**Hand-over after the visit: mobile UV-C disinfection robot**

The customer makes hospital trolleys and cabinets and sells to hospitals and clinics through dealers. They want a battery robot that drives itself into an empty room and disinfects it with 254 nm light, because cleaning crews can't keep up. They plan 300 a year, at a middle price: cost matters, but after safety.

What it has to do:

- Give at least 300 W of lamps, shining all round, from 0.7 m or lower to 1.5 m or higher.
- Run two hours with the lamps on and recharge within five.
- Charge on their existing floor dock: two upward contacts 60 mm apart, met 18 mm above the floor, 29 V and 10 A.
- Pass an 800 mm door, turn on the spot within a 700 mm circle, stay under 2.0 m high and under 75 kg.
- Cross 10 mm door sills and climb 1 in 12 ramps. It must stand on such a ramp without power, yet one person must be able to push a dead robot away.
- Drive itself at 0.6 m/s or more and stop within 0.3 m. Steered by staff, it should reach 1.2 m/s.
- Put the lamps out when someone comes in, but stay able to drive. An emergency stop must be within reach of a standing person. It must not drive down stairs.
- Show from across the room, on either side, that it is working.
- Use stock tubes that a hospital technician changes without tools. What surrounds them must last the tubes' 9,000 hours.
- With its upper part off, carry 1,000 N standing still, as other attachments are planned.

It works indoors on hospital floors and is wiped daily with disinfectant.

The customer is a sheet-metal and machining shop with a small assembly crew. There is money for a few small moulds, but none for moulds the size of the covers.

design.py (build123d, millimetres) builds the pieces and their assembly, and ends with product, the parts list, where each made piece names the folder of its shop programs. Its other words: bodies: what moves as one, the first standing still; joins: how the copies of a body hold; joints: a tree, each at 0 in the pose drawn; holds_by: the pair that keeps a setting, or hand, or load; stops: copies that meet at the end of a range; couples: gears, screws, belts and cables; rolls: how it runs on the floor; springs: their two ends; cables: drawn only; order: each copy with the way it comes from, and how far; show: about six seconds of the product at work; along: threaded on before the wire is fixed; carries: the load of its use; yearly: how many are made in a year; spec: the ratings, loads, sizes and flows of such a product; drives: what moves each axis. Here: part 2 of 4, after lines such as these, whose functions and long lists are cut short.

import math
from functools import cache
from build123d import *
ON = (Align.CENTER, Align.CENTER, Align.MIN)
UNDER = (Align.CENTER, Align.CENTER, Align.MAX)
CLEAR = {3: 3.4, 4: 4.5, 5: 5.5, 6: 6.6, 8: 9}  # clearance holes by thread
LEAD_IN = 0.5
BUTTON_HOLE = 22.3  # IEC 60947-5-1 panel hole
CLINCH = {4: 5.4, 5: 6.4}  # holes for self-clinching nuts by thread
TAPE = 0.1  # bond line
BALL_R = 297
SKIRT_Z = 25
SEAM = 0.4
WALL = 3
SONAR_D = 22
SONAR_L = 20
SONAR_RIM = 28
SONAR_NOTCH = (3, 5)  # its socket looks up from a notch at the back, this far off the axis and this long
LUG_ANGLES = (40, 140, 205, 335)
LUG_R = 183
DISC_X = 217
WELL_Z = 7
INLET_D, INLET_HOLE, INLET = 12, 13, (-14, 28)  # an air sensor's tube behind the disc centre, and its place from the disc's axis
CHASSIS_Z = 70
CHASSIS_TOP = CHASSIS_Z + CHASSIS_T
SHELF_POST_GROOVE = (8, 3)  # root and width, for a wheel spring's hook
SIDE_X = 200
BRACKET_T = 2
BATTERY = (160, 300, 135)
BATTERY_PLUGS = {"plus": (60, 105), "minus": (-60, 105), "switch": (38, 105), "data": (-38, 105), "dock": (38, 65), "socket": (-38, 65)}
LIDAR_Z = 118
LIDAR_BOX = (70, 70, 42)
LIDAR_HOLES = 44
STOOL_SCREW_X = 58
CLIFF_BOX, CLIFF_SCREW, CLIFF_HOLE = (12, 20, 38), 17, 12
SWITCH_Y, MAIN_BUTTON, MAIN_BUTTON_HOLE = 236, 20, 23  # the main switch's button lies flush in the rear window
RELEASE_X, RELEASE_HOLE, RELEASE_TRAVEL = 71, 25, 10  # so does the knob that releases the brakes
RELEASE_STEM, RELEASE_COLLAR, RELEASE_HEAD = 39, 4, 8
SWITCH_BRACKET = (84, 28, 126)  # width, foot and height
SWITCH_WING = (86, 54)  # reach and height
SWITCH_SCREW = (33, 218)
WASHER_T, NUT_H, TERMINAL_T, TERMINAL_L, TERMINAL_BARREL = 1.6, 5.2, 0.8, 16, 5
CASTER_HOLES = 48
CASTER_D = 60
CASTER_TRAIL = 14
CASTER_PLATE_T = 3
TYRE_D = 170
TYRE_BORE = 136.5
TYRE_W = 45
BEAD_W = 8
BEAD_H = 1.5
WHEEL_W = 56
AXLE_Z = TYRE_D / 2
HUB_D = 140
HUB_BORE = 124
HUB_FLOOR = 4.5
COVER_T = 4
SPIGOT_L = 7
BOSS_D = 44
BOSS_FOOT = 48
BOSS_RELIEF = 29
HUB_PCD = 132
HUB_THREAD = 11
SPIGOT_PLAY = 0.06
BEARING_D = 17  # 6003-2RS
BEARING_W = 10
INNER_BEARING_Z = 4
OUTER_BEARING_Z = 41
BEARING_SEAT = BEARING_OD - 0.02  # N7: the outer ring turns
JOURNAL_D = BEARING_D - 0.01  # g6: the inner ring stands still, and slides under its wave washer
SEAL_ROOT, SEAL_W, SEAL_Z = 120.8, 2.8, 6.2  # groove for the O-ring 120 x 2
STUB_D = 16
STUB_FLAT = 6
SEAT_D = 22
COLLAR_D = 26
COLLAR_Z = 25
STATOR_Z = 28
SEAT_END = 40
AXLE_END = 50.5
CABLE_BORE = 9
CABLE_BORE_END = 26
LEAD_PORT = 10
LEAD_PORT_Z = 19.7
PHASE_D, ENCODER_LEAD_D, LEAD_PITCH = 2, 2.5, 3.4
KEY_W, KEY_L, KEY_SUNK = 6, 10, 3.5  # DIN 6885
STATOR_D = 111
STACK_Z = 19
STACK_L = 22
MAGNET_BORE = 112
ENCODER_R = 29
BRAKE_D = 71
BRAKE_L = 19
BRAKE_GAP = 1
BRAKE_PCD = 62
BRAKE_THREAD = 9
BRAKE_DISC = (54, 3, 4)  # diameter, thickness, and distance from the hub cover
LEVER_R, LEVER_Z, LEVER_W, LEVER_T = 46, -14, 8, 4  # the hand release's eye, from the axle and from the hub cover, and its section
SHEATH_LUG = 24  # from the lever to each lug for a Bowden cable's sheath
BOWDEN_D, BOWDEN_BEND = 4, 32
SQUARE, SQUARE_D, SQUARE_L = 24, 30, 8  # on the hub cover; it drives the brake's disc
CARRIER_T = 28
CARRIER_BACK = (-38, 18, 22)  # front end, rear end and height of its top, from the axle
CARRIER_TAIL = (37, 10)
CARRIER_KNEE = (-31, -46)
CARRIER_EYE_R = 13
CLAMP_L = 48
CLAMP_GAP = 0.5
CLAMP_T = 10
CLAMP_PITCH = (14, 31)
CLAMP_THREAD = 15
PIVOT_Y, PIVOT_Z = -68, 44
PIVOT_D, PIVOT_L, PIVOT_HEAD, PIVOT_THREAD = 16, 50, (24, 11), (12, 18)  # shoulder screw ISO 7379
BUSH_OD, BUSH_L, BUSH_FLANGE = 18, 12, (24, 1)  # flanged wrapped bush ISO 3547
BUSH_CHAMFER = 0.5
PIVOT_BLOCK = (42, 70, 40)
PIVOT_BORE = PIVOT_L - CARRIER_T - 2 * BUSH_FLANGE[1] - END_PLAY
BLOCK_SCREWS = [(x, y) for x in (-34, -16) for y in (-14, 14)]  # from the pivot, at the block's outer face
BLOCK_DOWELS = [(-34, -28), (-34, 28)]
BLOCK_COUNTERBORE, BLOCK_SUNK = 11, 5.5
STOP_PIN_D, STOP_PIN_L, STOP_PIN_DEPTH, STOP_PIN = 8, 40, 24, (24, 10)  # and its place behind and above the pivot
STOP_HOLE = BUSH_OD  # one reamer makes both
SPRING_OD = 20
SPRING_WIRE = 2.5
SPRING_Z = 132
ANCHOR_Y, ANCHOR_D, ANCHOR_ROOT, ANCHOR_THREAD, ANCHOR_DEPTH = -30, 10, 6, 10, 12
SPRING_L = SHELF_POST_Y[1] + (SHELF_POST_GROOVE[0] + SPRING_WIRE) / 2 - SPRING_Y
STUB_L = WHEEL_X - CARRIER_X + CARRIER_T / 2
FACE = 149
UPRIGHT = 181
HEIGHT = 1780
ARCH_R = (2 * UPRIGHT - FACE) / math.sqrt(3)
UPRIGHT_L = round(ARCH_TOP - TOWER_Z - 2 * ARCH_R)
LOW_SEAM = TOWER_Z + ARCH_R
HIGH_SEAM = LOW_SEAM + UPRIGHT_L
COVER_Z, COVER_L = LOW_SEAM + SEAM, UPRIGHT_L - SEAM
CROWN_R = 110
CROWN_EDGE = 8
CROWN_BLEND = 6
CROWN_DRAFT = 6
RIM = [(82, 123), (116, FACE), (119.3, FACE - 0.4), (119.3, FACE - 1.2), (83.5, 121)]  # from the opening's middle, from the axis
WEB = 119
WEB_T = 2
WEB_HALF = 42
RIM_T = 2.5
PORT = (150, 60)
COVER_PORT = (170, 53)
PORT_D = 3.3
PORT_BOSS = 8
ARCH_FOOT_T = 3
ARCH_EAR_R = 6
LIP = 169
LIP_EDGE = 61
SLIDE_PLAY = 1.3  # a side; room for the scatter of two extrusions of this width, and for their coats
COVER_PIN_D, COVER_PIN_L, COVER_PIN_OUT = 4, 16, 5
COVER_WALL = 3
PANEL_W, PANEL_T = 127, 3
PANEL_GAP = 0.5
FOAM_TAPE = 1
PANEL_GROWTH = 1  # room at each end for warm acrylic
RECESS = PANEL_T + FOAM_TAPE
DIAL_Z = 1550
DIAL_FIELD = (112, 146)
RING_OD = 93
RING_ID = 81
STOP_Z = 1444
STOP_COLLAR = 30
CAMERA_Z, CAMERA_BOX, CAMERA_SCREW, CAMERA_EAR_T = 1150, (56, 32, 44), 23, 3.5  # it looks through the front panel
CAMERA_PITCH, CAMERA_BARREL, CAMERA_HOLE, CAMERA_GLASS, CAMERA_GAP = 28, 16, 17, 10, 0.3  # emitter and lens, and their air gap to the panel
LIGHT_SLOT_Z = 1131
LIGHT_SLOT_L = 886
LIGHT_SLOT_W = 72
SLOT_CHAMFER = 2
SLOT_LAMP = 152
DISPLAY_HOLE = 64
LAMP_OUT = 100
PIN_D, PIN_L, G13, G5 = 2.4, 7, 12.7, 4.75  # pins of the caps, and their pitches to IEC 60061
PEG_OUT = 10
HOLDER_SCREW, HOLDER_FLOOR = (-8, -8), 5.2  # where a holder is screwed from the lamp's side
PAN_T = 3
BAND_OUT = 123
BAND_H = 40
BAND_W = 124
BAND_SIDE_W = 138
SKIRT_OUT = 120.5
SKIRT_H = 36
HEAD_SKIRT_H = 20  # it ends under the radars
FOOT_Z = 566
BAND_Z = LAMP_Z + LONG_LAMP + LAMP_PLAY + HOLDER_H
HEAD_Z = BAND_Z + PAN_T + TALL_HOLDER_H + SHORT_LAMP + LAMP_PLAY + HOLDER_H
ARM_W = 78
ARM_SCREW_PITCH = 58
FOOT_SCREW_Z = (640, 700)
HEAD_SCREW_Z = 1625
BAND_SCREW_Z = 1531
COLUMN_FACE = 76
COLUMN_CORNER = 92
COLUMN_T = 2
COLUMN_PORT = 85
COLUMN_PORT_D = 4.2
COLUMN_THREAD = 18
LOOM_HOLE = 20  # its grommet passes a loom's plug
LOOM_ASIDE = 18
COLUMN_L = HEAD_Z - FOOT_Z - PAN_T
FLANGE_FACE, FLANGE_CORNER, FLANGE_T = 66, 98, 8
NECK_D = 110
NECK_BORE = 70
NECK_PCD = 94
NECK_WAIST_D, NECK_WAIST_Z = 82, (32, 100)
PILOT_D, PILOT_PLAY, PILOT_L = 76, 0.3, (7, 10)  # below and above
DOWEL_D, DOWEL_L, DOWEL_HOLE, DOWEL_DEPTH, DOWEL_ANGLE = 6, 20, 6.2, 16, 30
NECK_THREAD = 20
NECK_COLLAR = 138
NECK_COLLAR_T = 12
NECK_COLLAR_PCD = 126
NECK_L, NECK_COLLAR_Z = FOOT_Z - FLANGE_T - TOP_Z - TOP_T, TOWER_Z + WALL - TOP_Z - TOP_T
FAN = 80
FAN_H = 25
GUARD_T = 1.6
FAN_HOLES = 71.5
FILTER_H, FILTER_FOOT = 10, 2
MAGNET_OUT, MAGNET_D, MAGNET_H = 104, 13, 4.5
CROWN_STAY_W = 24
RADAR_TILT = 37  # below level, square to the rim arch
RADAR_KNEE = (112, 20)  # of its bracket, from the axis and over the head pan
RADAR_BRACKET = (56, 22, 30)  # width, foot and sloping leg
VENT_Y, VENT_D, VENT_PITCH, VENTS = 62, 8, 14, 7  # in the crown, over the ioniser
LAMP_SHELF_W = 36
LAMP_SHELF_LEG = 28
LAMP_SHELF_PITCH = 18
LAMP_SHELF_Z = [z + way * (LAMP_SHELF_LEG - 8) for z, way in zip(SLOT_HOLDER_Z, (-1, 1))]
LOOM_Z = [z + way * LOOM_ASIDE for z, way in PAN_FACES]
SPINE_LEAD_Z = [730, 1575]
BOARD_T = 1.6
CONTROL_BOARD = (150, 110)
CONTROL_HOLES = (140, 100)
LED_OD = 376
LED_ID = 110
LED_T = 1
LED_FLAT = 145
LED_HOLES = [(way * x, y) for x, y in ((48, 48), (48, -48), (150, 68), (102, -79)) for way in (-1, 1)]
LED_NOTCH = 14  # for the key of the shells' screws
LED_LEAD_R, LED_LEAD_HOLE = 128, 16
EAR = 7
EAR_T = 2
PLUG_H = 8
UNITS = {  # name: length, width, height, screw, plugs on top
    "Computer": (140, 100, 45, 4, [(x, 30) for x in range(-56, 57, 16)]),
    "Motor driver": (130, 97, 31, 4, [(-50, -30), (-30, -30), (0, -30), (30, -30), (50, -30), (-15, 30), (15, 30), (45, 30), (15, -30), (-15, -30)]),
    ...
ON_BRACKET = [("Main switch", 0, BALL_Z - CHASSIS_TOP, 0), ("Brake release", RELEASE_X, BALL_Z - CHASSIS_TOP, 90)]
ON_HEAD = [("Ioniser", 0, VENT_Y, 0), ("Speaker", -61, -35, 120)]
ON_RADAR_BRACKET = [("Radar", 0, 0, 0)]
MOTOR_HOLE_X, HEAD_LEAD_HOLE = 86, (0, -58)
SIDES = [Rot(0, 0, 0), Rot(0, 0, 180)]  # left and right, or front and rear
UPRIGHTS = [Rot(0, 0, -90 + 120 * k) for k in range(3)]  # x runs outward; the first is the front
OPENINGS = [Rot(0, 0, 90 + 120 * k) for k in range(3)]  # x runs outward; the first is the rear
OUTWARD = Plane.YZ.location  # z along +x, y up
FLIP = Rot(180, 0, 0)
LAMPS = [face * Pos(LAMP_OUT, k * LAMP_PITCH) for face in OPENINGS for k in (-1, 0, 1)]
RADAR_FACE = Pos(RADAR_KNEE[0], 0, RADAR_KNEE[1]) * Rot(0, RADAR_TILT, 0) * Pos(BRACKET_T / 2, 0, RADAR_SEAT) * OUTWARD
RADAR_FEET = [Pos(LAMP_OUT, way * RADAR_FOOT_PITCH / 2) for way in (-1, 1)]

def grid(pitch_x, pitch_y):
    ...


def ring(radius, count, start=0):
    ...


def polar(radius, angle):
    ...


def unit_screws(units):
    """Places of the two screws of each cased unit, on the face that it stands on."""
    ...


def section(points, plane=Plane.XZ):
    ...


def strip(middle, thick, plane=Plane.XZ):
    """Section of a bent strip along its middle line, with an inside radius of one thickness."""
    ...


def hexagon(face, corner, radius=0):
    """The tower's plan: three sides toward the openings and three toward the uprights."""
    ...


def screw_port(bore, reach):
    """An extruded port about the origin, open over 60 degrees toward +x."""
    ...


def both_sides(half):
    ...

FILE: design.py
def make_switch_bracket():
    """Carries the main switch and the brake release; y is the height over the chassis, and z runs toward the battery."""
    (width, foot, height), t = SWITCH_BRACKET, BRACKET_T
    with BuildPart() as part:
        extrude(strip([(height, -t / 2), (t / 2, -t / 2), (t / 2, foot)], t, Plane.YZ), amount=width / 2, both=True)
        with Locations((0, height)):
            Box(*SWITCH_WING, t, align=(Align.MIN, Align.MAX, Align.MAX))
        fillet(part.edges().filter_by(Axis.Z).filter_by_position(Axis.Y, height / 2, height), 3)
        with Locations(*((x, y) for _, x, y, _ in ON_BRACKET)):
            Hole(MAIN_BUTTON / 2 + 3, t)
        with Locations(*unit_screws(ON_BRACKET)):
            Hole(CLINCH[4] / 2, t)
        with Locations(*(Location((way * SWITCH_SCREW[0], 0, SWITCH_Y - SWITCH_SCREW[1]), (90, 0, 0)) for way in (-1, 1))):
            Hole(CLEAR[5] / 2, t)
    return part.part


def make_scanner_stool():
    height, span = LIDAR_Z - CHASSIS_TOP, LIDAR_BOX[0] / 2 + 7
    half = [(STOOL_SCREW_X + 10, BRACKET_T / 2), (span, BRACKET_T / 2), (span, height - BRACKET_T / 2)]
    with BuildPart() as part:
        extrude(strip([*half, *((-x, z) for x, z in half[::-1])], BRACKET_T), amount=LIDAR_HOLES / 2 + 8, both=True)
        with Locations((0, 0, BRACKET_T)), GridLocations(2 * STOOL_SCREW_X, 0, 2, 1):
            Hole(CLEAR[5] / 2, BRACKET_T)
        with Locations((0, 0, height)), GridLocations(LIDAR_HOLES, LIDAR_HOLES, 2, 2):
            Hole(CLEAR[3] / 2, BRACKET_T)
    return part.part


# ================================================================ Wheel drive


def axle_profile():
    """Radius and z from the clamped end to the outer end."""
    stub, journal, seat, collar = (STUB_D - 0.04) / 2, JOURNAL_D / 2, (SEAT_D + 0.04) / 2, COLLAR_D / 2
    return [(stub - LEAD_IN, -STUB_L), (stub, LEAD_IN - STUB_L), (stub, -3), (journal, -2), (journal, INNER_BEARING_Z + BEARING_W), (SEAT_D / 2, INNER_BEARING_Z + BEARING_W),
            (SEAT_D / 2, COLLAR_Z), (collar, COLLAR_Z), (collar, STATOR_Z), (seat, STATOR_Z), (seat, SEAT_END - LEAD_IN), (seat - LEAD_IN, SEAT_END),
            (journal, SEAT_END), (journal, AXLE_END - LEAD_IN), (journal - LEAD_IN, AXLE_END)]


def make_axle():
    """Hollow up to the port for the motor's leads; port, keyway and flat all look down."""
    down = Plane.XZ
    with BuildPart() as part:
        bore = [(0, CABLE_BORE_END + 0.3 * CABLE_BORE), (CABLE_BORE / 2, CABLE_BORE_END), (CABLE_BORE / 2, -STUB_L)]
        revolve(section([*bore, *axle_profile(), (0, AXLE_END)]), Axis.Z)
        with Locations((0, -STUB_FLAT - 5, -STUB_L)):
            Box(2 * STUB_D, 10, CARRIER_T + 0.5, align=ON, mode=Mode.SUBTRACT)
        with BuildSketch(down):
            with Locations((0, LEAD_PORT_Z)):
                Circle(LEAD_PORT / 2)
        extrude(amount=COLLAR_D, mode=Mode.SUBTRACT)
        with BuildSketch(down.offset(SEAT_D / 2 - KEY_SUNK)):
            with Locations((0, (STATOR_Z + SEAT_END) / 2)):
                SlotOverall(KEY_L, KEY_W, rotation=90)
        extrude(amount=KEY_W, mode=Mode.SUBTRACT)
    return part.part


def make_hub():
    floor, bore, seat, shoulder = WHEEL_W - HUB_FLOOR, HUB_BORE / 2, BEARING_SEAT / 2, STACK_Z + STACK_L + 1
    with BuildPart() as part:
        revolve(section([
            (bore + LEAD_IN, COVER_T), (HUB_D / 2 - LEAD_IN, COVER_T), (HUB_D / 2, COVER_T + LEAD_IN), (HUB_D / 2, WHEEL_W - 1), (HUB_D / 2 - 1, WHEEL_W), (0, WHEEL_W), (0, floor),
            (BOSS_RELIEF / 2, floor), (BOSS_RELIEF / 2, OUTER_BEARING_Z + BEARING_W), (seat, OUTER_BEARING_Z + BEARING_W), (seat, shoulder + LEAD_IN), (seat + LEAD_IN, shoulder),
            (BOSS_D / 2, shoulder), (BOSS_D / 2, floor - 2), (bore - 3, floor - 2), (bore - 3, shoulder), (bore, shoulder), (bore, COVER_T + 1)]), Axis.Z)
        add(tube(HUB_D + 1, HUB_D - 2 * BEAD_H, BEAD_W, (WHEEL_W + COVER_T - BEAD_W) / 2), mode=Mode.SUBTRACT)
        with Locations(Pos(0, 0, COVER_T) * FLIP), PolarLocations(HUB_PCD / 2, 6):
            Hole(2, HUB_THREAD)
    return part.part


def drive_square():
    with BuildPart() as part:
        Cylinder(SQUARE_D / 2, SQUARE_L, align=UNDER)
        chamfer(part.edges().sort_by(Axis.Z)[0], 1)
        Box(SQUARE, SQUARE, SQUARE_L, align=UNDER, mode=Mode.INTERSECT)
        Hole(BEARING_D / 2 + 0.5)
    return part.part


def make_hub_cover():
    spigot, seat, boss, end = (HUB_BORE - SPIGOT_PLAY) / 2, BEARING_SEAT / 2, INNER_BEARING_Z + BEARING_W, COVER_T + SPIGOT_L
    with BuildPart() as part:
        revolve(section([
            (BEARING_D / 2 + 0.5, 0), (HUB_D / 2 - LEAD_IN, 0), (HUB_D / 2, LEAD_IN), (HUB_D / 2, COVER_T), (spigot, COVER_T), (spigot, SEAL_Z), (SEAL_ROOT / 2, SEAL_Z), (SEAL_ROOT / 2, SEAL_Z + SEAL_W),
            (spigot, SEAL_Z + SEAL_W), (spigot, end - LEAD_IN), (spigot - LEAD_IN, end), (spigot - 5, end), (spigot - 5, COVER_T), (BOSS_FOOT / 2, COVER_T), (BOSS_FOOT / 2, end), (BOSS_D / 2, end),
            (BOSS_D / 2, boss - LEAD_IN), (BOSS_D / 2 - LEAD_IN, boss), (seat + LEAD_IN, boss), (seat, boss - LEAD_IN), (seat, INNER_BEARING_Z), (BOSS_RELIEF / 2, INNER_BEARING_Z), (BOSS_RELIEF / 2, INNER_BEARING_Z - 1), (BEARING_D / 2 + 0.5, INNER_BEARING_Z - 1)]), Axis.Z)
        with PolarLocations(HUB_PCD / 2, 6):
            Hole(CLEAR[4] / 2)
        add(drive_square())
    return part.part


def carrier_holes():
    """The pivot's seat and the stop pin's hole, from the axle."""
    y, z = PIVOT_Y, PIVOT_Z - AXLE_Z
    return (y, z), (y + STOP_PIN[0], z + STOP_PIN[1])


def carrier_outline():
    """Seen along the axle, with x toward the rear."""
    lug, (front, rear, top) = CLAMP_GAP - STUB_FLAT, CARRIER_BACK
    with BuildSketch() as sketch:
        with BuildLine():
            eye = CenterArc(carrier_holes()[0], CARRIER_EYE_R, 145, 135)
            FilletPolyline(eye @ 1, CARRIER_KNEE, (CARRIER_KNEE[0], lug), (0, lug), radius=6.5)
            FilletPolyline((0, lug), (CARRIER_TAIL[0], lug), CARRIER_TAIL, (rear, top), (front, top), eye @ 0, radius=3)
        make_face()
        with Locations((0, -STUB_D / 2)):
            SlotCenterToCenter(STUB_D, STUB_D, rotation=90, mode=Mode.SUBTRACT)
    return sketch.sketch


def make_carrier():
    """A trailing arm that holds the axle in its groove and the brake on its outer face. The stop pin in its second hole ends its swing both ways."""
    seat, stop = carrier_holes()
    with BuildPart() as part:
        extrude(Plane.YZ * carrier_outline(), amount=CARRIER_T / 2, both=True)
        for size, places in ((BUSH_OD, [seat]), (STOP_HOLE, [stop]), (CLEAR[4], [(-BRAKE_PCD / 2, 0), (BRAKE_PCD / 2, 0)])):
            with Locations(OUTWARD), Locations(*places):
                Hole(size / 2)
        with Locations(*(Pos(0, *seat) * side * Pos(-CARRIER_T / 2, 0) * OUTWARD for side in SIDES)):
            Cone(BUSH_OD / 2 + BUSH_CHAMFER, BUSH_OD / 2, BUSH_CHAMFER, align=ON, mode=Mode.SUBTRACT)
        with Locations(Pos(0, 0, CLAMP_GAP - STUB_FLAT) * FLIP), GridLocations(*CLAMP_PITCH, 2, 2):
            Hole(3, CLAMP_THREAD)
        with Locations((0, ANCHOR_Y, CARRIER_BACK[2])):
            Hole(3, ANCHOR_DEPTH)
    return part.part


def make_axle_clamp():
    with BuildPart() as part:
        with BuildSketch():
            RectangleRounded(CARRIER_T, CLAMP_L, 3)
            with GridLocations(*CLAMP_PITCH, 2, 2):
                Circle(CLEAR[6] / 2, mode=Mode.SUBTRACT)
        extrude(amount=CLAMP_T)
    return part.part


def make_pivot_block():
    """Hangs under the chassis on two dowels and four screws; the pivot screw's shoulder stands on the floor of its bore. x = 0 is its outer face.
    It serves either side, and the stop pin goes into the rear one of its two holes."""
    top = CHASSIS_Z - PIVOT_Z
    pins = [OUTWARD * Pos(way * STOP_PIN[0], STOP_PIN[1]) for way in (-1, 1)]
    with BuildPart() as part:
        with Locations((0, 0, top)):
            Box(*PIVOT_BLOCK, align=(Align.MAX, Align.CENTER, Align.MAX))
        with Locations(OUTWARD):
            CounterBoreHole(PIVOT_THREAD[0] / 2, PIVOT_D / 2, PIVOT_BORE)
            Cone(PIVOT_D / 2, PIVOT_D / 2 + LEAD_IN, LEAD_IN, align=UNDER, mode=Mode.SUBTRACT)
        with Locations(*(Pos(x, y, top - PIVOT_BLOCK[2]) * FLIP for x, y in BLOCK_SCREWS)):
            CounterBoreHole(CLEAR[6] / 2, BLOCK_COUNTERBORE / 2, BLOCK_SUNK)
        for size, depth, places in ((STOP_PIN_D, STOP_PIN_DEPTH, pins), (DOWEL_D, DOWEL_DEPTH, [(x, y, top) for x, y in BLOCK_DOWELS])):
            with Locations(*places):
                Hole(size / 2, depth)
                with Locations((0, 0, -depth)):
                    Cone(0, size / 2, 0.3 * size, align=UNDER, mode=Mode.SUBTRACT)
    return part.part


def tube(outside, bore, length, z=0):
    with BuildPart() as part:
        with BuildSketch(Plane.XY.offset(z)):
            Circle(outside / 2)
            Circle(bore / 2, mode=Mode.SUBTRACT)
        extrude(amount=length)
    return part.part


def make_wheel_spring():
    hook = (SPRING_OD - SPRING_WIRE) / 2
    with BuildPart() as part:
        add(tube(SPRING_OD, SPRING_OD - 2 * SPRING_WIRE, SPRING_L - 3 * hook, 1.5 * hook))
        with Locations((0, 0, hook), (0, 0, SPRING_L - hook)):
            Torus(hook, SPRING_WIRE / 2, rotation=(90, 0, 0))
        Box(SPRING_L, SPRING_L, SPRING_L, align=ON, mode=Mode.INTERSECT)
    return part.part


# ================================================================ Tower


def neck_profile():
    """Radius and z of the outside, from the lower pilot to the upper one."""
    pilot, body, waist, collar, low, high = PILOT_D / 2, NECK_D / 2, NECK_WAIST_D / 2, NECK_COLLAR / 2, -PILOT_L[0], NECK_L + PILOT_L[1]
    return [(pilot - 1, low), (pilot, low + 1), (pilot, 0), (body - 1, 0), (body, 1), (body, NECK_WAIST_Z[0]), (waist, NECK_WAIST_Z[0]), (waist, NECK_WAIST_Z[1]), (body, NECK_WAIST_Z[1]),
            (body, NECK_COLLAR_Z), (collar, NECK_COLLAR_Z), (collar, NECK_COLLAR_Z + NECK_COLLAR_T), (body, NECK_COLLAR_Z + NECK_COLLAR_T),
            (body, NECK_L - 1), (body - 1, NECK_L), (pilot, NECK_L), (pilot, high - 1), (pilot - 1, high)]

def make_neck():
    """At each end a pilot centres it and a dowel clocks it."""
    corners, bore = neck_profile(), NECK_BORE / 2
    low, high = corners[0][1], corners[-1][1]
    with BuildPart() as part:
        revolve(section([*corners, (bore + 1, high), (bore, high - 1), (bore, low + 1), (bore + 1, low)]), Axis.Z)
        with Locations(FLIP, Pos(0, 0, NECK_L)), PolarLocations(NECK_PCD / 2, 6):
            Hole(4, NECK_THREAD)
        with Locations(polar(NECK_PCD / 2, DOWEL_ANGLE)), Locations(FLIP, Pos(0, 0, NECK_L)):
            Hole(DOWEL_D / 2, DOWEL_DEPTH)
            with Locations((0, 0, -DOWEL_DEPTH)):
                Cone(0, DOWEL_D / 2, 0.3 * DOWEL_D, align=UNDER, mode=Mode.SUBTRACT)
        with Locations(Pos(0, 0, NECK_COLLAR_Z) * FLIP), PolarLocations(NECK_COLLAR_PCD / 2, 6):
            Hole(2, NECK_COLLAR_T)
    return part.part


def neck_seat():
    """Holes for the neck's upper pilot, dowel and screws, and for the column's screws."""
    with BuildSketch() as sketch:
        for size, places in ((PILOT_D + PILOT_PLAY, [(0, 0)]), (DOWEL_HOLE, [polar(NECK_PCD / 2, DOWEL_ANGLE)]), (CLEAR[8], ring(NECK_PCD / 2, 6)), (CLEAR[5], ring(COLUMN_PORT, 3, -90))):
            with Locations(*places):
                Circle(size / 2)
    return sketch.sketch


def make_neck_flange():
    """Carries the column's three screws over to the neck's six."""
    with BuildPart() as part:
        with BuildSketch():
            add(hexagon(FLANGE_FACE, FLANGE_CORNER, 8))
            add(neck_seat(), mode=Mode.SUBTRACT)
        extrude(amount=FLANGE_T)
    return part.part


def pan(face_out, face_lip, corner_lip, corner_width):
    """A lamp plate with a flange toward each opening and each upright, ending at those heights, and holes for the pegs of nine holders."""
    with BuildPart() as part:
        extrude(hexagon(face_out - 2 * PAN_T, WEB - 2 * PAN_T), amount=PAN_T)
        for sides, out, end, width in ((OPENINGS, face_out, face_lip, BAND_W), (UPRIGHTS, WEB, corner_lip, corner_width)):
            middle = [(out - 3 * PAN_T, PAN_T / 2), (out - PAN_T / 2, PAN_T / 2), (out - PAN_T / 2, end)]
            for side in sides:
                extrude(strip(middle, PAN_T, Plane(side * Plane.XZ.location)), amount=width / 2, both=True)
        with Locations(*LAMPS), Locations((-PEG_OUT, 0)):
            Hole(CLEAR[3] / 2)
    return part.part


def arm_screws(*heights):
    """Places on the outer face of the arms, three uprights by two screws."""
    return [side * Pos(WEB, way * ARM_SCREW_PITCH / 2, z) * OUTWARD for side in UPRIGHTS for z in heights for way in (-1, 1)]


def lamp_shelf_screws(z):
    return [side * Pos(WEB, way * LAMP_SHELF_PITCH / 2, z) * OUTWARD for side in UPRIGHTS[1:] for way in (-1, 1)]


def make_foot_pan():
    with BuildPart() as part:
        add(pan(SKIRT_OUT, PAN_T - SKIRT_H, FOOT_SCREW_Z[1] + 12 - FOOT_Z, ARM_W))
        extrude(neck_seat(), amount=PAN_T, mode=Mode.SUBTRACT)
        with Locations(*arm_screws(*(z - FOOT_Z for z in FOOT_SCREW_Z))):
            Hole(CLINCH[5] / 2, PAN_T)
        with Locations(*lamp_shelf_screws(LAMP_SHELF_Z[0] - FOOT_Z)):
            Hole(1.5, PAN_T)
        with Locations(*LAMPS), Locations(HOLDER_SCREW):
            Hole(1.5)
    return part.part


def make_band_pan():
    with BuildPart() as part:
        add(pan(BAND_OUT, BAND_H, BAND_H, BAND_SIDE_W))
        extrude(hexagon(COLUMN_FACE + 0.5, COLUMN_CORNER + 0.5, 4), amount=PAN_T, mode=Mode.SUBTRACT)
        with Locations(*arm_screws(BAND_SCREW_Z - BAND_Z)):
            Hole(CLINCH[5] / 2, PAN_T)
        with Locations(*LAMPS), Locations(HOLDER_SCREW, FLIP * Pos(*HOLDER_SCREW)):
            Hole(1.5)
    return part.part


def make_head_pan():
    with BuildPart() as part:
        add(pan(SKIRT_OUT, HEAD_SKIRT_H, HEAD_SCREW_Z - 16 - HEAD_Z, ARM_W))
        Hole(FAN / 2 - 2)
        with Locations(HEAD_LEAD_HOLE):
            Hole(LOOM_HOLE / 2)
        threads = [*grid(FAN_HOLES, FAN_HOLES), *unit_screws(ON_HEAD), *ring(MAGNET_OUT, 3, -90), *(face * foot for face in OPENINGS for foot in RADAR_FEET)]
        for size, places in ((3, threads), (CLEAR[4], LAMPS), (CLEAR[5], ring(COLUMN_PORT, 3, -90))):
            with Locations(*places):
                Hole(size / 2)
        with Locations(*arm_screws(HEAD_SCREW_Z - HEAD_Z)):
            Hole(CLINCH[5] / 2, PAN_T)
        with Locations(*lamp_shelf_screws(LAMP_SHELF_Z[1] - HEAD_Z)):
            Hole(1.5, PAN_T)
    return part.part


def column_section():
    """Three mirror faces, and in each corner a screw port that is open to the inside."""
    with BuildSketch() as sketch:
        add(hexagon(COLUMN_FACE - COLUMN_T, COLUMN_CORNER - COLUMN_T, 2))
        with PolarLocations(COLUMN_PORT + 1, 3, -90):
            RectangleRounded(11, 9, 2, mode=Mode.SUBTRACT)
    with BuildSketch() as wall:
        add(hexagon(COLUMN_FACE, COLUMN_CORNER, 4))
        add(sketch.sketch, mode=Mode.SUBTRACT)
        with PolarLocations(COLUMN_PORT, 3, -90):
            add(screw_port(COLUMN_PORT_D, PORT_BOSS), rotation=180, mode=Mode.SUBTRACT)
    return wall.sketch


def column_holes():
    """Places of the looms' holes. They lie in the corner faces, which are free to the hand until the spines go on."""
    holes = [*((-LOOM_ASIDE, z) for z in LOOM_Z), *((LOOM_ASIDE, z) for z in SPINE_LEAD_Z)]
    return [side * Pos(COLUMN_CORNER, across, z - FOOT_Z - PAN_T) * OUTWARD for side in UPRIGHTS for across, z in holes]


def make_reflector_column():
    with BuildPart() as part:
        extrude(column_section(), amount=COLUMN_L)
        with Locations(*(Pos(*port, z) * way for port in ring(COLUMN_PORT, 3, -90) for z, way in ((0, FLIP), (COLUMN_L, Rot(0, 0, 0))))):
            Hole(2.5, COLUMN_THREAD)
        with Locations(*column_holes()):
            Hole(LOOM_HOLE / 2, COLUMN_T)
    return part.part


def from_opening(across, out):
    """A point of an opening's section, as seen from the upright beside it."""
    return out / 2 + across * math.sqrt(3) / 2, out * math.sqrt(3) / 2 - across / 2


def spine_section():
    """A channel whose flanks are the straight rims of two openings, with lips that guide the cover and open ports for the rim arches."""
    rim = [from_opening(*p) for p in RIM]
    with BuildSketch() as sketch:
        Polygon(*both_sides([(WEB, WEB_HALF), *rim[:4], (rim[4][0] + 1.3, rim[4][1] + 0.2), (WEB + WEB_T, WEB_HALF)])[::-1], align=None)
        for way in (-1, 1):
            with Locations((LIP + RIM_T / 2, way * (LIP_EDGE + 4))):
                Rectangle(RIM_T, 8)
            with Locations((PORT[0], way * (PORT[1] + 1))):
                RectangleRounded(PORT_BOSS, PORT_BOSS + 2, 2)
            with Locations((PORT[0], way * PORT[1])):
                add(screw_port(PORT_D, PORT_BOSS), rotation=-90 * way, mode=Mode.SUBTRACT)
    return sketch.sketch


def spine_holes():
    """Size and place of each hole in the web; all three spines are drilled alike."""
    return ([(CLEAR[5], way * ARM_SCREW_PITCH / 2, z) for z in (*FOOT_SCREW_Z, BAND_SCREW_Z, HEAD_SCREW_Z) for way in (-1, 1)]
            + [(CLEAR[3], way * LAMP_SHELF_PITCH / 2, z) for z in LAMP_SHELF_Z for way in (-1, 1)]
            + [(3, 0, CAMERA_Z + way * CAMERA_SCREW) for way in (-1, 1)] + [(LOOM_HOLE, LOOM_ASIDE, z) for z in SPINE_LEAD_Z])


def make_spine():
    with BuildPart() as part:
        extrude(spine_section(), amount=UPRIGHT_L)
        for size, across, z in spine_holes():
            with Locations(Pos(WEB + WEB_T, across, z - LOW_SEAM) * OUTWARD):
                Hole(size / 2, WEB_T)
    return part.part


def cover_section(recess):
    """Its legs lie between the spine's lips, and its edges are the white lines beside the openings. Two open ports take pins below and screws above,
    so with the top arch lifted off and those two screws out, the cover swings out and lifts away."""
    back, leg, heel, step = UPRIGHT - COVER_WALL, LIP_EDGE - SLIDE_PLAY, COVER_PORT[0] - PORT_BOSS / 2, PANEL_W / 2 + PANEL_GAP
    floor = UPRIGHT - recess - RIM_T if recess else back
    front = [(UPRIGHT - recess, step), (UPRIGHT, step)] if recess else []
    edge = [from_opening(ARCH_R, FACE), (back, (2 * FACE - back) / math.sqrt(3)), *([(back, step + RIM_T), (floor, step + RIM_T)] if recess else [])]
    foot = [(floor, leg), (heel, leg), (heel, COVER_PORT[1] - PORT_BOSS / 2)]
    boss = [(UPRIGHT - RECESS - RIM_T, COVER_PORT[1] - PORT_BOSS / 2), *([] if recess else [(UPRIGHT - RECESS - RIM_T, leg - RIM_T), (floor, leg - RIM_T)])]
    with BuildSketch() as sketch:
        add(section(both_sides(front + edge + foot + boss)[::-1], Plane.XY))
        for way in (-1, 1):
            with Locations((COVER_PORT[0], way * COVER_PORT[1])):
                add(screw_port(PORT_D, PORT_BOSS), rotation=-90 * way, mode=Mode.SUBTRACT)
    return sketch.sketch


def cover_blank(recess):
    with BuildPart() as part:
        extrude(cover_section(recess), amount=COVER_L, dir=(0, 0, 1))
        with Locations(*both_sides([COVER_PORT])):
            Hole(COVER_PIN_D / 2, COVER_PIN_L - COVER_PIN_OUT)
    return part.part


def make_slot_cover():
    with BuildPart() as part:
        add(cover_blank(0))
        with BuildSketch(Plane.YZ.offset(UPRIGHT)):
            with Locations((0, LIGHT_SLOT_Z - COVER_Z)):
                SlotOverall(LIGHT_SLOT_L, LIGHT_SLOT_W, rotation=90)
        extrude(amount=-COVER_WALL, mode=Mode.SUBTRACT)
        chamfer(part.faces().sort_by(Axis.X)[-1].inner_wires()[0].edges(), SLOT_CHAMFER)
    return part.part


def make_front_cover():
    with BuildPart() as part:
        add(cover_blank(RECESS))
        camera = [hole for way in (-1, 1) for hole in ((CAMERA_HOLE, way * CAMERA_PITCH / 2, CAMERA_Z), (3, 0, CAMERA_Z + way * CAMERA_SCREW))]
        for size, across, z in ((BUTTON_HOLE, 0, STOP_Z), (DISPLAY_HOLE, 0, DIAL_Z), *camera):
            with Locations(Pos(UPRIGHT, across, z - COVER_Z) * OUTWARD):
                Hole(size / 2, RECESS + RIM_T)
    return part.part


def panel_outline():
    """With y from the cover's lower end; the stop switch's collar stands through it on the metal."""
    with BuildSketch() as sketch:
        with Locations((0, COVER_L / 2)):
            Rectangle(PANEL_W, COVER_L - 2 * PANEL_GROWTH)
        with Locations((0, STOP_Z - COVER_Z)):
            Circle(STOP_COLLAR / 2 + PANEL_GROWTH, mode=Mode.SUBTRACT)
    return sketch.sketch


def make_panel_tape():
    """Black foam that is sticky on both faces, and lets the acrylic grow against the aluminium.
    The camera's two barrels press into it, so it is also the light barrier between emitter and lens."""
    with BuildPart() as part:
        extrude(panel_outline(), amount=FOAM_TAPE)
        with Locations((0, DIAL_Z - COVER_Z)):
            Hole(DISPLAY_HOLE / 2)
        with Locations((0, CAMERA_Z - COVER_Z)), GridLocations(CAMERA_PITCH, 0, 2, 1):
            Hole(CAMERA_GLASS / 2 + 1)
    return part.part


def make_front_panel():
    """Black, and clear to the depth camera's infrared."""
    with BuildPart() as part:
        with BuildSketch():
            add(panel_outline())
            with Locations((0, DIAL_Z - COVER_Z)):
                RectangleRounded(DIAL_FIELD[0] + 2, DIAL_FIELD[1] + 2, 2, mode=Mode.SUBTRACT)
        extrude(amount=PANEL_T)
    return part.part


def make_dial_plate():
    with BuildPart() as part:
        with BuildSketch():
            RectangleRounded(*DIAL_FIELD, 1.5)
            Circle(RING_OD / 2 + 0.2, mode=Mode.SUBTRACT)
        extrude(amount=PANEL_T)
    return part.part


def make_dial_ring():
    return tube(RING_OD, RING_ID, PANEL_T + 1)


def in_opening(port):
    """A port of an upright, as seen from the opening beside it: out and across."""
    return port[0] / 2 + port[1] * math.sqrt(3) / 2, port[0] * math.sqrt(3) / 2 - port[1] / 2


def make_rim_arch():
    """The round end of an opening's rim; x runs outward from the tower's axis. Each foot is screwed to a spine, and its ear holds that spine's cover.
    It is unpainted PVDF, grey throughout, which bears the tubes' UV-C and lets a radar look through each upper one."""
    (out, across), ear = in_opening(PORT), in_opening(COVER_PORT)
    with BuildPart() as part:
        revolve(section([(b, a) for a, b in RIM], Plane.XY), Axis.X, 180)
        with BuildSketch() as feet:
            Polygon(RIM[4][::-1], (RIM[0][1], RIM[4][0]), (out + 12, across + 5), (ear[0] + ARCH_EAR_R, ear[1]), (ear[0] - ARCH_EAR_R, ear[1]), (RIM[4][1], across + 5), align=None)
            with Locations(ear):
                Circle(ARCH_EAR_R)
            with Locations((out, across), ear):
                Circle(CLEAR[4] / 2, mode=Mode.SUBTRACT)
            mirror(about=Plane.XZ)
        extrude(amount=ARCH_FOOT_T, dir=(0, 0, 1))
    return part.part


@cache
def vault(inset):
    """Three shoulders that carry the uprights over to a flat triangle, from z = -15 under the seam."""
    with BuildPart() as part:
        with Locations((0, 0, -15)):
            Cylinder(260, ARCH_R - inset + 15, align=ON, rotation=(0, 0, 90))
        for side in UPRIGHTS:
            with BuildSketch(Plane(side * Plane.XZ.location)):
                with BuildLine():
                    arc = EllipticalCenterArc((FACE / 2, 0), UPRIGHT - FACE / 2 - inset, ARCH_R - inset)
                    Polyline(arc @ 1, (FACE / 2, 150), (300, 150), (300, -20), (UPRIGHT - inset + 1, -20), arc @ 0)
                make_face()
            extrude(amount=300, both=True, mode=Mode.SUBTRACT)
    return part.part


def crown(inset):
    top = HEIGHT - HIGH_SEAM - inset
    radius = CROWN_R - inset + inset * math.tan(math.radians(CROWN_DRAFT))
    with BuildPart() as part:
        with Locations((0, 0, top)):
            Cone(radius + 45 * math.tan(math.radians(CROWN_DRAFT)), radius, 45, align=UNDER)
        fillet(part.edges().sort_by(Axis.Z)[-1], CROWN_EDGE - inset)
    return part.part


def crowned_vault(inset):
    with BuildPart() as part:
        add([vault(inset), crown(inset)])
        fillet([edge for edge in part.faces().filter_by(GeomType.CONE).edges() if edge.bounding_box().max.Z < ARCH_R - inset + 0.1], CROWN_BLEND + inset)
    return part.part


def vents():
    return [((k - (VENTS - 1) / 2) * VENT_PITCH, VENT_Y) for k in range(VENTS)]


def make_top_arch():
    """Nickel plating on its inside keeps the tubes' light off the plastic."""
    with BuildPart() as part:
        add(crowned_vault(0))
        add(crowned_vault(WALL), mode=Mode.SUBTRACT)
        extrude(Pos(0, 0, SEAM) * hexagon(FACE, UPRIGHT + 5), amount=150, mode=Mode.INTERSECT)
        with Locations(*vents()):
            Hole(VENT_D / 2)
    return part.part


def make_bottom_arch():
    """Drawn as it is formed, dome up. Nickel plating on its inside keeps the tubes' light off the plastic."""
    with BuildPart() as part:
        add(vault(0))
        add(vault(WALL), mode=Mode.SUBTRACT)
        extrude(Pos(0, 0, SEAM) * hexagon(FACE, UPRIGHT + 5), amount=150, mode=Mode.INTERSECT)
        Hole(NECK_D / 2 + 0.5)
        with PolarLocations(NECK_COLLAR_PCD / 2, 6):
            Hole(CLEAR[4] / 2)
    return part.part


def make_crown_stay():
    """Stands on a magnet of the head pan; the top arch is laid on its upper flange and bonded in place, and lifts off with it to bare the fan's filter."""
    top, web = HEIGHT - WALL - TAPE - HEAD_Z - PAN_T - MAGNET_H - BRACKET_T / 2, MAGNET_OUT - 11
    with BuildPart() as part:
        extrude(strip([(MAGNET_OUT + 8, BRACKET_T / 2), (web, BRACKET_T / 2), (web, top), (web - 35, top)], BRACKET_T), amount=CROWN_STAY_W / 2, both=True)
    return part.part


def make_radar_bracket():
    """Stands on the head pan, and leans a radar out over the tubes, behind the top of a rim arch; x runs outward from the tower's axis."""
    (width, foot, leg), (out, high), t = RADAR_BRACKET, RADAR_KNEE, BRACKET_T
    rise, lean = polar(leg, RADAR_TILT)
    with BuildPart() as part:
        extrude(strip([(out - foot, t / 2), (out, t / 2), (out, high), (out + lean, high + rise)], t), amount=width / 2, both=True)
        for size, places in ((CLEAR[3], RADAR_FEET), (10, [(LAMP_OUT, 0)])):
            with Locations((0, 0, t)), Locations(*places):
                Hole(size / 2, t)
        with Locations(RADAR_FACE), Locations(*unit_screws(ON_RADAR_BRACKET)):
            Hole(1.5, t)
    return part.part


def make_lamp_shelf():
    """Carries a holder of a slot lamp; x runs outward from the spine's web, and the holder stands on z = 0."""
    out = SLOT_LAMP - WEB - WEB_T
    with BuildPart() as part:
        extrude(strip([(BRACKET_T / 2, -LAMP_SHELF_LEG), (BRACKET_T / 2, -BRACKET_T / 2), (out + 14, -BRACKET_T / 2)], BRACKET_T), amount=LAMP_SHELF_W / 2, both=True)
        for size, x in ((CLEAR[4], out), (CLEAR[3], out - PEG_OUT)):
            with Locations((x, 0, 0)):
                Hole(size / 2, BRACKET_T)
        with Locations(*(Pos(BRACKET_T, way * LAMP_SHELF_PITCH / 2, 8 - LAMP_SHELF_LEG) * OUTWARD for way in (-1, 1))):
            Hole(CLEAR[3] / 2, BRACKET_T)
    return part.part


# ================================================================ Boards


def make_control_board():
    with BuildPart() as part:
        with BuildSketch():
            RectangleRounded(*CONTROL_BOARD, 3)
            with GridLocations(*CONTROL_HOLES, 2, 2):
                Circle(1.6, mode=Mode.SUBTRACT)
        extrude(amount=BOARD_T)
    return part.part


def make_led_board():
    """Lies behind the whole field of dots."""
    with BuildPart() as part:
        with BuildSketch():
            Circle(LED_OD / 2)
            split(bisect_by=Plane.XZ.offset(LED_FLAT), keep=Keep.BOTTOM)
            for size, places in ((LED_ID, [(0, 0)]), (LED_NOTCH, [polar(LUG_R, angle) for angle in LUG_ANGLES]), (LED_LEAD_HOLE, [(0, LED_LEAD_R)]), (3.2, LED_HOLES)):
                with Locations(*places):
                    Circle(size / 2, mode=Mode.SUBTRACT)
        extrude(amount=LED_T)
    return part.part


# ================================================================ Bought parts


@cache
def cap_screw(d, length):
    """ISO 4762."""
    with BuildPart() as part:
        Cylinder({3: 5.5, 4: 7, 5: 8.5, 6: 10, 8: 13}[d] / 2, d, align=ON)
        Cylinder(d / 2, length, align=UNDER)
        with BuildSketch(Plane.XY.offset(d)):
            RegularPolygon(0.4 * d, 6, major_radius=False)
        extrude(amount=-0.55 * d, mode=Mode.SUBTRACT)
    return part.part


@cache
def button_screw(d, length):
    """ISO 7380."""
    head, high = {3: 5.7, 4: 7.6, 5: 9.5, 6: 10.5}[d] / 2, 0.55 * d
    with BuildPart() as part:
        with BuildSketch(Plane.XZ):
            with BuildLine():
                Polyline((0.4 * d, high), (0, high), (0, -length), (d / 2, -length), (d / 2, 0), (head, 0), (head, 0.08 * d))
                RadiusArc((0.4 * d, high), (head, 0.08 * d), d)
            make_face()
        revolve(axis=Axis.Z)
        with BuildSketch(Plane.XY.offset(high)):
            RegularPolygon(0.3 * d, 6, major_radius=False)
        extrude(amount=-0.33 * d, mode=Mode.SUBTRACT)
    return part.part


@cache
def pan_screw(d, length):
    """ISO 7045, or the like with a tapping thread."""
    head, high = {3: (5.6, 2.4), 4.2: (8, 3.5)}[d]
    with BuildPart() as part:
        Cylinder(head / 2, high, align=ON)
        fillet(part.edges().sort_by(Axis.Z)[-1], high / 2)
        Cylinder(d / 2, length, align=UNDER)
    return part.part


def make_rod_screw():
    """ISO 7380-2 M5 x 12."""
    with BuildPart() as part:
        with Locations((0, 0, 1)):
            add(button_screw(5, 13))
        Cylinder(5.9, 1, align=ON)
    return part.part


@cache
def dowel(d, length):
    """ISO 2338."""
    with BuildPart() as part:
        Cylinder(d / 2, length, align=ON)
        chamfer(part.edges().filter_by(GeomType.CIRCLE), d / 10)
    return part.part


def make_cover_pin():
    """ISO 8752, drawn a little larger than its hole."""
    with BuildPart() as part:
        add(dowel(COVER_PIN_D + 0.04, COVER_PIN_L))
        Hole(0.3 * COVER_PIN_D)
    return part.part


def make_pivot_screw():
    with BuildPart() as part:
        Cylinder(PIVOT_HEAD[0] / 2, PIVOT_HEAD[1], align=ON)
        Cylinder((PIVOT_D - 0.03) / 2, PIVOT_L, align=UNDER)
        Cylinder(PIVOT_THREAD[0] / 2, PIVOT_L + PIVOT_THREAD[1], align=UNDER)
        with BuildSketch(Plane.XY.offset(PIVOT_HEAD[1])):
            RegularPolygon(4, 6, major_radius=False)
        extrude(amount=-6, mode=Mode.SUBTRACT)
    return part.part


def flanged_bush(outside, bore, length, flange_d, flange_t):
    """Its flange stands on z = 0, and its neck points down."""
    with BuildPart() as part:
        add(tube(flange_d, bore, flange_t))
        add(tube(outside, bore, length, flange_t - length))
    return part.part


def make_spring_anchor():
    groove, width = SPRING_Z - AXLE_Z - CARRIER_BACK[2], SHELF_POST_GROOVE[1]
    with BuildPart() as part:
        with BuildSketch():
            RegularPolygon(ANCHOR_D / 2 + 0.5, 6, major_radius=False)
        extrude(amount=6)
        Cylinder(ANCHOR_D / 2, groove + 4, align=ON)
        add(tube(ANCHOR_D + 1, ANCHOR_ROOT, width, groove - width / 2), mode=Mode.SUBTRACT)
        Cylinder(3, ANCHOR_THREAD, align=UNDER)
    return part.part


def make_pot_magnet():
    with BuildPart() as part:
        Cylinder(MAGNET_D / 2, MAGNET_H, align=ON)
        Cylinder(1.5, 6, align=UNDER)
    return part.part


def hex_nut(d, flats, height):
    with BuildPart() as part:
        with BuildSketch():
            RegularPolygon(flats / 2, 6, major_radius=False)
            Circle(d / 2, mode=Mode.SUBTRACT)
        extrude(amount=height)
    return part.part


def make_lock_nut():
    """ISO 7040 M6."""
    with BuildPart() as part:
        add(hex_nut(6, 10, NUT_H))
        add(tube(9, 6, 1.8, NUT_H))
    return part.part


@cache
def clinch_nut(d):
    """Its body stands on z = 0, and its shank is pressed into the sheet below."""
    with BuildPart() as part:
        add(tube({4: 7.9, 5: 8.7}[d], d, 2))
        add(tube(CLINCH[d], d, 0.9, -0.9))
    return part.part


def ring_terminal(d):
    """Its crimp barrel points along +y."""
    with BuildPart() as part:
        with BuildSketch():
            Circle(d)
            Rectangle(TERMINAL_BARREL, TERMINAL_L, align=(Align.CENTER, Align.MIN))
            Circle(d / 2 + 0.2, mode=Mode.SUBTRACT)
        extrude(amount=TERMINAL_T)
        with Locations(Location((0, TERMINAL_L, (TERMINAL_BARREL + TERMINAL_T) / 2), (90, 0, 0))):
            Cylinder(TERMINAL_BARREL / 2, TERMINAL_L / 2, align=ON)
    return part.part


def make_lead_seal():
    """Drawn free; it shuts the axle's bore round the four leads, and grips them."""
    with BuildPart() as part:
        with BuildSketch(Plane.XY.offset(-STUB_L)):
            Circle(0.55 * CABLE_BORE)
            for d, place in zip((PHASE_D, PHASE_D, PHASE_D, ENCODER_LEAD_D), grid(LEAD_PITCH, LEAD_PITCH)):
                with Locations(place):
                    Circle(d / 2, mode=Mode.SUBTRACT)
        extrude(amount=10)
    return part.part


def make_tray_spacer():
    with BuildPart() as part:
        with BuildSketch():
            RegularPolygon(3.5, 6, major_radius=False)
        extrude(amount=SKIRT_Z - CHASSIS_Z)
        Cylinder(2, 6, align=ON)
        with Locations(Pos(0, 0, SKIRT_Z - CHASSIS_Z) * FLIP):
            Hole(2, 10)
    return part.part


def make_stator():
    """27 wound teeth on a keyed spider."""
    with BuildPart() as part:
        revolve(section([(SEAT_D / 2, STATOR_Z), (17, STATOR_Z), (17, STATOR_Z + 2), (36, STATOR_Z + 2), (36, STACK_Z), (42, STACK_Z), (42, STACK_Z + STACK_L), (36, STACK_Z + STACK_L),
                         (36, STATOR_Z + 6), (17, STATOR_Z + 6), (17, SEAT_END - LEAD_IN), (SEAT_D / 2, SEAT_END - LEAD_IN)]), Axis.Z)
        with BuildSketch(Plane.XY.offset(STACK_Z)):
            with PolarLocations(STATOR_D / 2 - 2.2, 27, -90):
                Rectangle(4, 10.6)
        extrude(amount=STACK_L)
        with Locations((0, 0, STACK_Z + STACK_L / 2)), PolarLocations(46.5, 27, -90):
            Box(11, 8.6, STACK_L + 9)
        with Locations((0, -SEAT_D / 2, STATOR_Z)):
            Box(KEY_W, 5.6, KEY_L + 2, align=ON, mode=Mode.SUBTRACT)
        with Locations((0, ENCODER_R, STATOR_Z + 6)), GridLocations(21, 0, 2, 1):
            Hole(1.5, 4)
    return part.part


def make_magnet_ring():
    """30 magnets in a steel back ring."""
    with BuildPart() as part:
        add(tube(HUB_BORE - 0.1, MAGNET_BORE, STACK_L + 2, STACK_Z - 1))
        with Locations((0, 0, STACK_Z - 1)), PolarLocations(MAGNET_BORE / 2, 30):
            Box(5, 1.5, STACK_L + 2, align=ON, mode=Mode.SUBTRACT)
    return part.part


def make_encoder_head():
    with BuildPart() as part:
        with Locations((0, ENCODER_R, STATOR_Z + 2)):
            Box(28, 7, 3, align=UNDER)
            Box(12, 9, 15, align=UNDER)
            with GridLocations(21, 0, 2, 1):
                Hole(CLEAR[3] / 2)
    return part.part


def make_brake():
    """Magnet body, armature and counter plate, drawn released; without current its springs clamp the disc.
    Its hand lever lifts the armature on ball ramps, swung either way, so it has a lug for the cable's sheath on each side."""
    (disc, thick, under), rim, back = BRAKE_DISC, BRAKE_D / 2, -BRAKE_GAP - BRAKE_L
    near, far, bore = 0.1 - under, -under - thick - 0.1, SQUARE_D / 2 + 2
    with BuildPart() as part:
        revolve(section([(STUB_D / 2 + 2, back), (rim, back), (rim, -BRAKE_GAP), (bore, -BRAKE_GAP), (bore, near), (disc / 2 + 1, near), (disc / 2 + 1, far), (bore, far),
                         (bore, -SQUARE_L - 1), (STUB_D / 2 + 2, -SQUARE_L - 1)]), Axis.Z)
        with Locations(Pos(0, 0, back) * FLIP), GridLocations(BRAKE_PCD, 0, 2, 1):
            Hole(2, BRAKE_THREAD)
        with Locations((0, LEVER_R + 6, LEVER_Z)), GridLocations(2 * SHEATH_LUG, 0, 2, 1):
            Box(6, 32, 2 * LEVER_T, align=(Align.CENTER, Align.MAX, Align.CENTER))
        with Locations((0, rim, LEVER_Z)):
            Box(26, 20, LEVER_T + 0.1, mode=Mode.SUBTRACT)
        with Locations(Pos(0, LEVER_R, LEVER_Z) * OUTWARD):
            Hole(BOWDEN_D / 2 + 0.1)
    return part.part


def make_brake_lever():
    with BuildPart() as part:
        with BuildSketch(Plane((0, LEVER_R - 8, LEVER_Z))):
            SlotCenterToCenter(16, LEVER_W, rotation=90)
        extrude(amount=LEVER_T / 2, both=True)
    return part.part


def make_brake_release():
    """Guides the knob's rod and takes the sheaths of both cables."""
    step = -RELEASE_TRAVEL - RELEASE_COLLAR
    with BuildPart() as part:
        add(cased_unit("Brake release"))
        Hole(BOWDEN_D + 1)
        revolve(section([(4.1, 0), (8, 0), (8, -RELEASE_STEM), (3.05, -RELEASE_STEM), (3.05, step), (4.1, step)]), Axis.Z)
    return part.part


def make_release_knob():
    """The ring on its face folds out for the fingers; pulled, it draws both cables, and a quarter turn locks it."""
    face = -RELEASE_STEM - RELEASE_HEAD
    with BuildPart() as part:
        revolve(section([(0, 0), (4, 0), (4, -RELEASE_COLLAR), (3, -RELEASE_COLLAR), (3, -RELEASE_STEM), (MAIN_BUTTON / 2, -RELEASE_STEM), (MAIN_BUTTON / 2, face), (0, face)]), Axis.Z)
        add(tube(MAIN_BUTTON - 4, MAIN_BUTTON - 8, 3, face), mode=Mode.SUBTRACT)
    return part.part


def make_brake_disc():
    disc, thick, under = BRAKE_DISC
    with BuildPart() as part:
        with BuildSketch(Plane.XY.offset(-under - thick)):
            Circle(disc / 2)
            Rectangle(SQUARE + 0.06, SQUARE + 0.06, mode=Mode.SUBTRACT)
        extrude(amount=thick)
    return part.part


def make_key():
    with BuildPart() as part:
        with BuildSketch(Plane.XZ.offset(SEAT_D / 2 - KEY_SUNK)):
            with Locations((0, (STATOR_Z + SEAT_END) / 2)):
                SlotOverall(KEY_L, KEY_W, rotation=90)
        extrude(amount=KEY_W)
    return part.part


def make_tyre():
    """Drawn with its free bore; it is stretched over the hub, and its bead drops into the hub's groove."""
    with BuildPart() as part:
        add(tube(TYRE_D, TYRE_BORE, TYRE_W, (WHEEL_W + COVER_T - TYRE_W) / 2))
        fillet(part.edges().filter_by(GeomType.CIRCLE).group_by(SortBy.RADIUS)[-1], 8)
        add(tube(TYRE_BORE + 1, TYRE_BORE - 2 * BEAD_H, BEAD_W, (WHEEL_W + COVER_T - BEAD_W) / 2))
    return part.part

def make_caster_plate():
    with BuildPart() as part:
        with BuildSketch(Plane.XY.offset(CHASSIS_Z)):
            RectangleRounded(CASTER_HOLES + 16, CASTER_HOLES + 16, 8)
            with GridLocations(CASTER_HOLES, CASTER_HOLES, 2, 2):
                Circle(CLEAR[6] / 2, mode=Mode.SUBTRACT)
        extrude(amount=-CASTER_PLATE_T)
        revolve(section([(0, 67), (6, 67), (6, 65), (10, 65), (10, 63), (0, 63)]), Axis.Z)
    return part.part


def make_caster_fork():
    with BuildPart() as part:
        revolve(section([(0, 61), (23, 61), (23, 66.9), (6.05, 66.9), (6.05, 65.05), (10.2, 65.05), (10.2, 62.8), (0, 62.8)]), Axis.Z)
        with BuildSketch(Plane.YZ):
            with Locations((CASTER_TRAIL, CASTER_D / 2)):
                Circle(13)
            Polygon((-18, 61), (CASTER_TRAIL - 10, CASTER_D / 2 - 8), (CASTER_TRAIL + 13, CASTER_D / 2), (21, 61), align=None)
            with Locations((CASTER_TRAIL, CASTER_D / 2)):
                Circle(4.05, mode=Mode.SUBTRACT)
        extrude(amount=5, both=True)
    return part.part


def make_caster_wheels():
    with BuildPart() as part:
        with Locations((0, 0, 11.2), (0, 0, -11.2)):
            Cylinder(CASTER_D / 2, 12)
        fillet(part.edges().filter_by(GeomType.CIRCLE), 3)
        Cylinder(4, 22)
    return part.part


def make_battery():
    with BuildPart() as part:
        Box(*BATTERY, align=ON)
        fillet(part.edges().filter_by(Axis.Z), 6)
        with Locations(*((x, BATTERY[1] / 2, z) for x, z in BATTERY_PLUGS.values())):
            Box(16, 2 * PLUG_H, 14)
    return part.part


def make_scanner():
    with BuildPart() as part:
        Box(*LIDAR_BOX, align=ON)
        fillet(part.edges().filter_by(Axis.Z), 10)
        with Locations((0, 0, LIDAR_BOX[2])):
            Cone(32, 28, 26, align=ON)
        with Locations((LIDAR_BOX[0] / 2, 0, 20)):
            Box(2 * PLUG_H, 12, 10)
        with Locations(FLIP), GridLocations(LIDAR_HOLES, LIDAR_HOLES, 2, 2):
            Hole(1.5, 8)
    return part.part


def make_sonar():
    with BuildPart() as part:
        Cylinder(SONAR_RIM / 2, 2, align=ON)
        chamfer(part.edges().sort_by(Axis.Z)[-1], 1)
        Cylinder(SONAR_D / 2, SONAR_L, align=UNDER)
        with Locations((0, 0, 2)):
            Hole(8, 0.5)
        with Locations((0, SONAR_NOTCH[0], -SONAR_L)):
            Box(SONAR_D, SONAR_D, SONAR_NOTCH[1], align=(Align.CENTER, Align.MIN, Align.MIN), mode=Mode.SUBTRACT)
    return part.part


def sensor_case(box, screw, ear_t, sockets):
    """A case on z = 0 with two ears along y, and a socket toward each of those ways along y."""
    with BuildPart() as part:
        Box(*box, align=ON)
        fillet(part.edges().filter_by(Axis.Z), 3)
        with BuildSketch():
            SlotCenterToCenter(2 * screw, 9, rotation=90)
            with GridLocations(0, 2 * screw, 1, 2):
                Circle(CLEAR[3] / 2, mode=Mode.SUBTRACT)
        extrude(amount=ear_t)
        with Locations(*((0, way * box[1] / 2, box[2] / 2) for way in sockets)):
            Box(8, 4, 9)
    return part.part


def make_cliff_sensor():
    with BuildPart() as part:
        add(sensor_case(CLIFF_BOX, CLIFF_SCREW, EAR_T, (-1, 1)))
        Cylinder(5, CLIFF_BOX[2] + 3, align=ON)
    return part.part


def make_depth_camera():
    """Its face lies on the back of the front cover; emitter and lens each reach through it in a barrel of their own, toward -z."""
    with BuildPart() as part:
        add(sensor_case(CAMERA_BOX, CAMERA_SCREW, CAMERA_EAR_T, (1,)))
        with GridLocations(CAMERA_PITCH, 0, 2, 1):
            Cylinder(CAMERA_BARREL / 2, RIM_T + 0.3 * FOAM_TAPE, align=UNDER)
            Cylinder(CAMERA_GLASS / 2, RIM_T + FOAM_TAPE - CAMERA_GAP, align=UNDER)
    return part.part


@cache
def cased_unit(name):
    """A case with two ears and keyed plugs on top."""
    length, width, height, screw, plugs = UNITS[name]
    with BuildPart() as part:
        Box(length, width, height, align=ON)
        fillet(part.edges().filter_by(Axis.Z), 3)
        with BuildSketch():
            RectangleRounded(length + 2 * EAR + 2.5 * screw, min(width - 6, 30), 3)
            with GridLocations(length + 2 * EAR, 0, 2, 1):
                Circle(CLEAR[screw] / 2, mode=Mode.SUBTRACT)
        extrude(amount=EAR_T)
        for x, y in plugs:
            with Locations((x, y, height)):
                Box(11, 9, PLUG_H, align=ON)
                with Locations((0, 5)):
                    Box(3, 2, PLUG_H - 2, align=ON)
        if name in ("Computer", "Motor driver"):
            with Locations((0, -20 * (name == "Computer"), height)), GridLocations(8, 0, 15, 1):
                Box(4, 40, 6, align=UNDER, mode=Mode.SUBTRACT)
        if name == "Speaker":
            with Locations((-6, 0, height)):
                Cone(4, 11, 5, align=UNDER, mode=Mode.SUBTRACT)
        if name in ("Air sensor", "Ion sensor"):
            reach = DISC_X + WELL_Z - SIDE_X
            with Locations((INLET[0], 0)):
                add(tube(INLET_D, INLET_D - 2, reach, -reach))
        if name == "Ioniser":
            reach = HEIGHT - HEAD_Z - PAN_T - 1
            with GridLocations(2 * VENT_PITCH, 0, 2, 1):
                Cylinder(2.5, reach - 8, align=ON)
                Cylinder(1, reach, align=ON)
        if name == "Main switch":
            Cylinder(MAIN_BUTTON / 2 + 2, BALL_R - SWITCH_Y - 15, align=UNDER)
            Cylinder(MAIN_BUTTON / 2, BALL_R - SWITCH_Y - WALL, align=UNDER)
    return part.part


def make_fan():
    with BuildPart() as part:
        with BuildSketch():
            RectangleRounded(FAN, FAN, 4)
            Circle(FAN / 2 - 2, mode=Mode.SUBTRACT)
            with GridLocations(FAN_HOLES, FAN_HOLES, 2, 2):
                Circle(CLEAR[4] / 2, mode=Mode.SUBTRACT)
        extrude(amount=FAN_H)
        Cylinder(16, FAN_H - 2, align=ON)
        for turn in (0, 90):
            Box(FAN - 2, 4, 3, align=ON, rotation=(0, 0, turn))
        with Locations((0, 0, 13)), PolarLocations(25, 7):
            Box(22, 18, 1.2, rotation=(40, 0, 0))
    return part.part


def make_fan_guard():
    with BuildPart() as part:
        with BuildSketch():
            for radius in range(38, 5, -6):
                Circle(radius + GUARD_T / 2)
                Circle(radius - GUARD_T / 2, mode=Mode.SUBTRACT)
            for turn in (45, 135):
                Rectangle(FAN_HOLES * math.sqrt(2), GUARD_T, rotation=turn)
            with GridLocations(FAN_HOLES, FAN_HOLES, 2, 2):
                Circle(4)
                Circle(CLEAR[3] / 2, mode=Mode.SUBTRACT)
        extrude(amount=GUARD_T)
    return part.part


def make_fan_filter():
    """A frame whose snap-on grille holds a washable mat."""
    with BuildPart() as part:
        with BuildSketch():
            RectangleRounded(FAN + 4, FAN + 4, 4)
        extrude(amount=FILTER_H)
        Cylinder(FAN / 2 - 2, FILTER_FOOT, align=ON, mode=Mode.SUBTRACT)
        with GridLocations(7, 0, 9, 1):
            Box(5, FAN - 24, FILTER_H, align=ON, mode=Mode.SUBTRACT)
        with Locations((0, 0, FILTER_H)), GridLocations(FAN_HOLES, FAN_HOLES, 2, 2):
            CounterBoreHole(CLEAR[3] / 2, 3.5, FILTER_H - FILTER_FOOT)
    return part.part


def grommet(hole, wall):
    """Its groove takes a wall whose outer face is z = 0."""
    bore, seat, lip = hole / 2 - 1.25, hole / 2, hole / 2 + 1.25
    with BuildPart() as part:
        revolve(section([(bore, 1.2), (lip, 1.2), (lip, 0), (seat, 0), (seat, -wall), (lip, -wall), (seat, -wall - 1.5), (bore, -wall - 1.5)]), Axis.Z)
    return part.part


def lamp(d, length, pitch):
    """A low-pressure mercury tube with a two-pin cap at each end."""
    with BuildPart() as part:
        Cylinder(d / 2, length, align=ON)
        chamfer(part.edges().filter_by(GeomType.CIRCLE), d // 12)
        with Locations(FLIP, Pos(0, 0, length)), GridLocations(0, pitch, 1, 2):
            Cylinder(PIN_D / 2, PIN_L, align=ON)
    return part.part
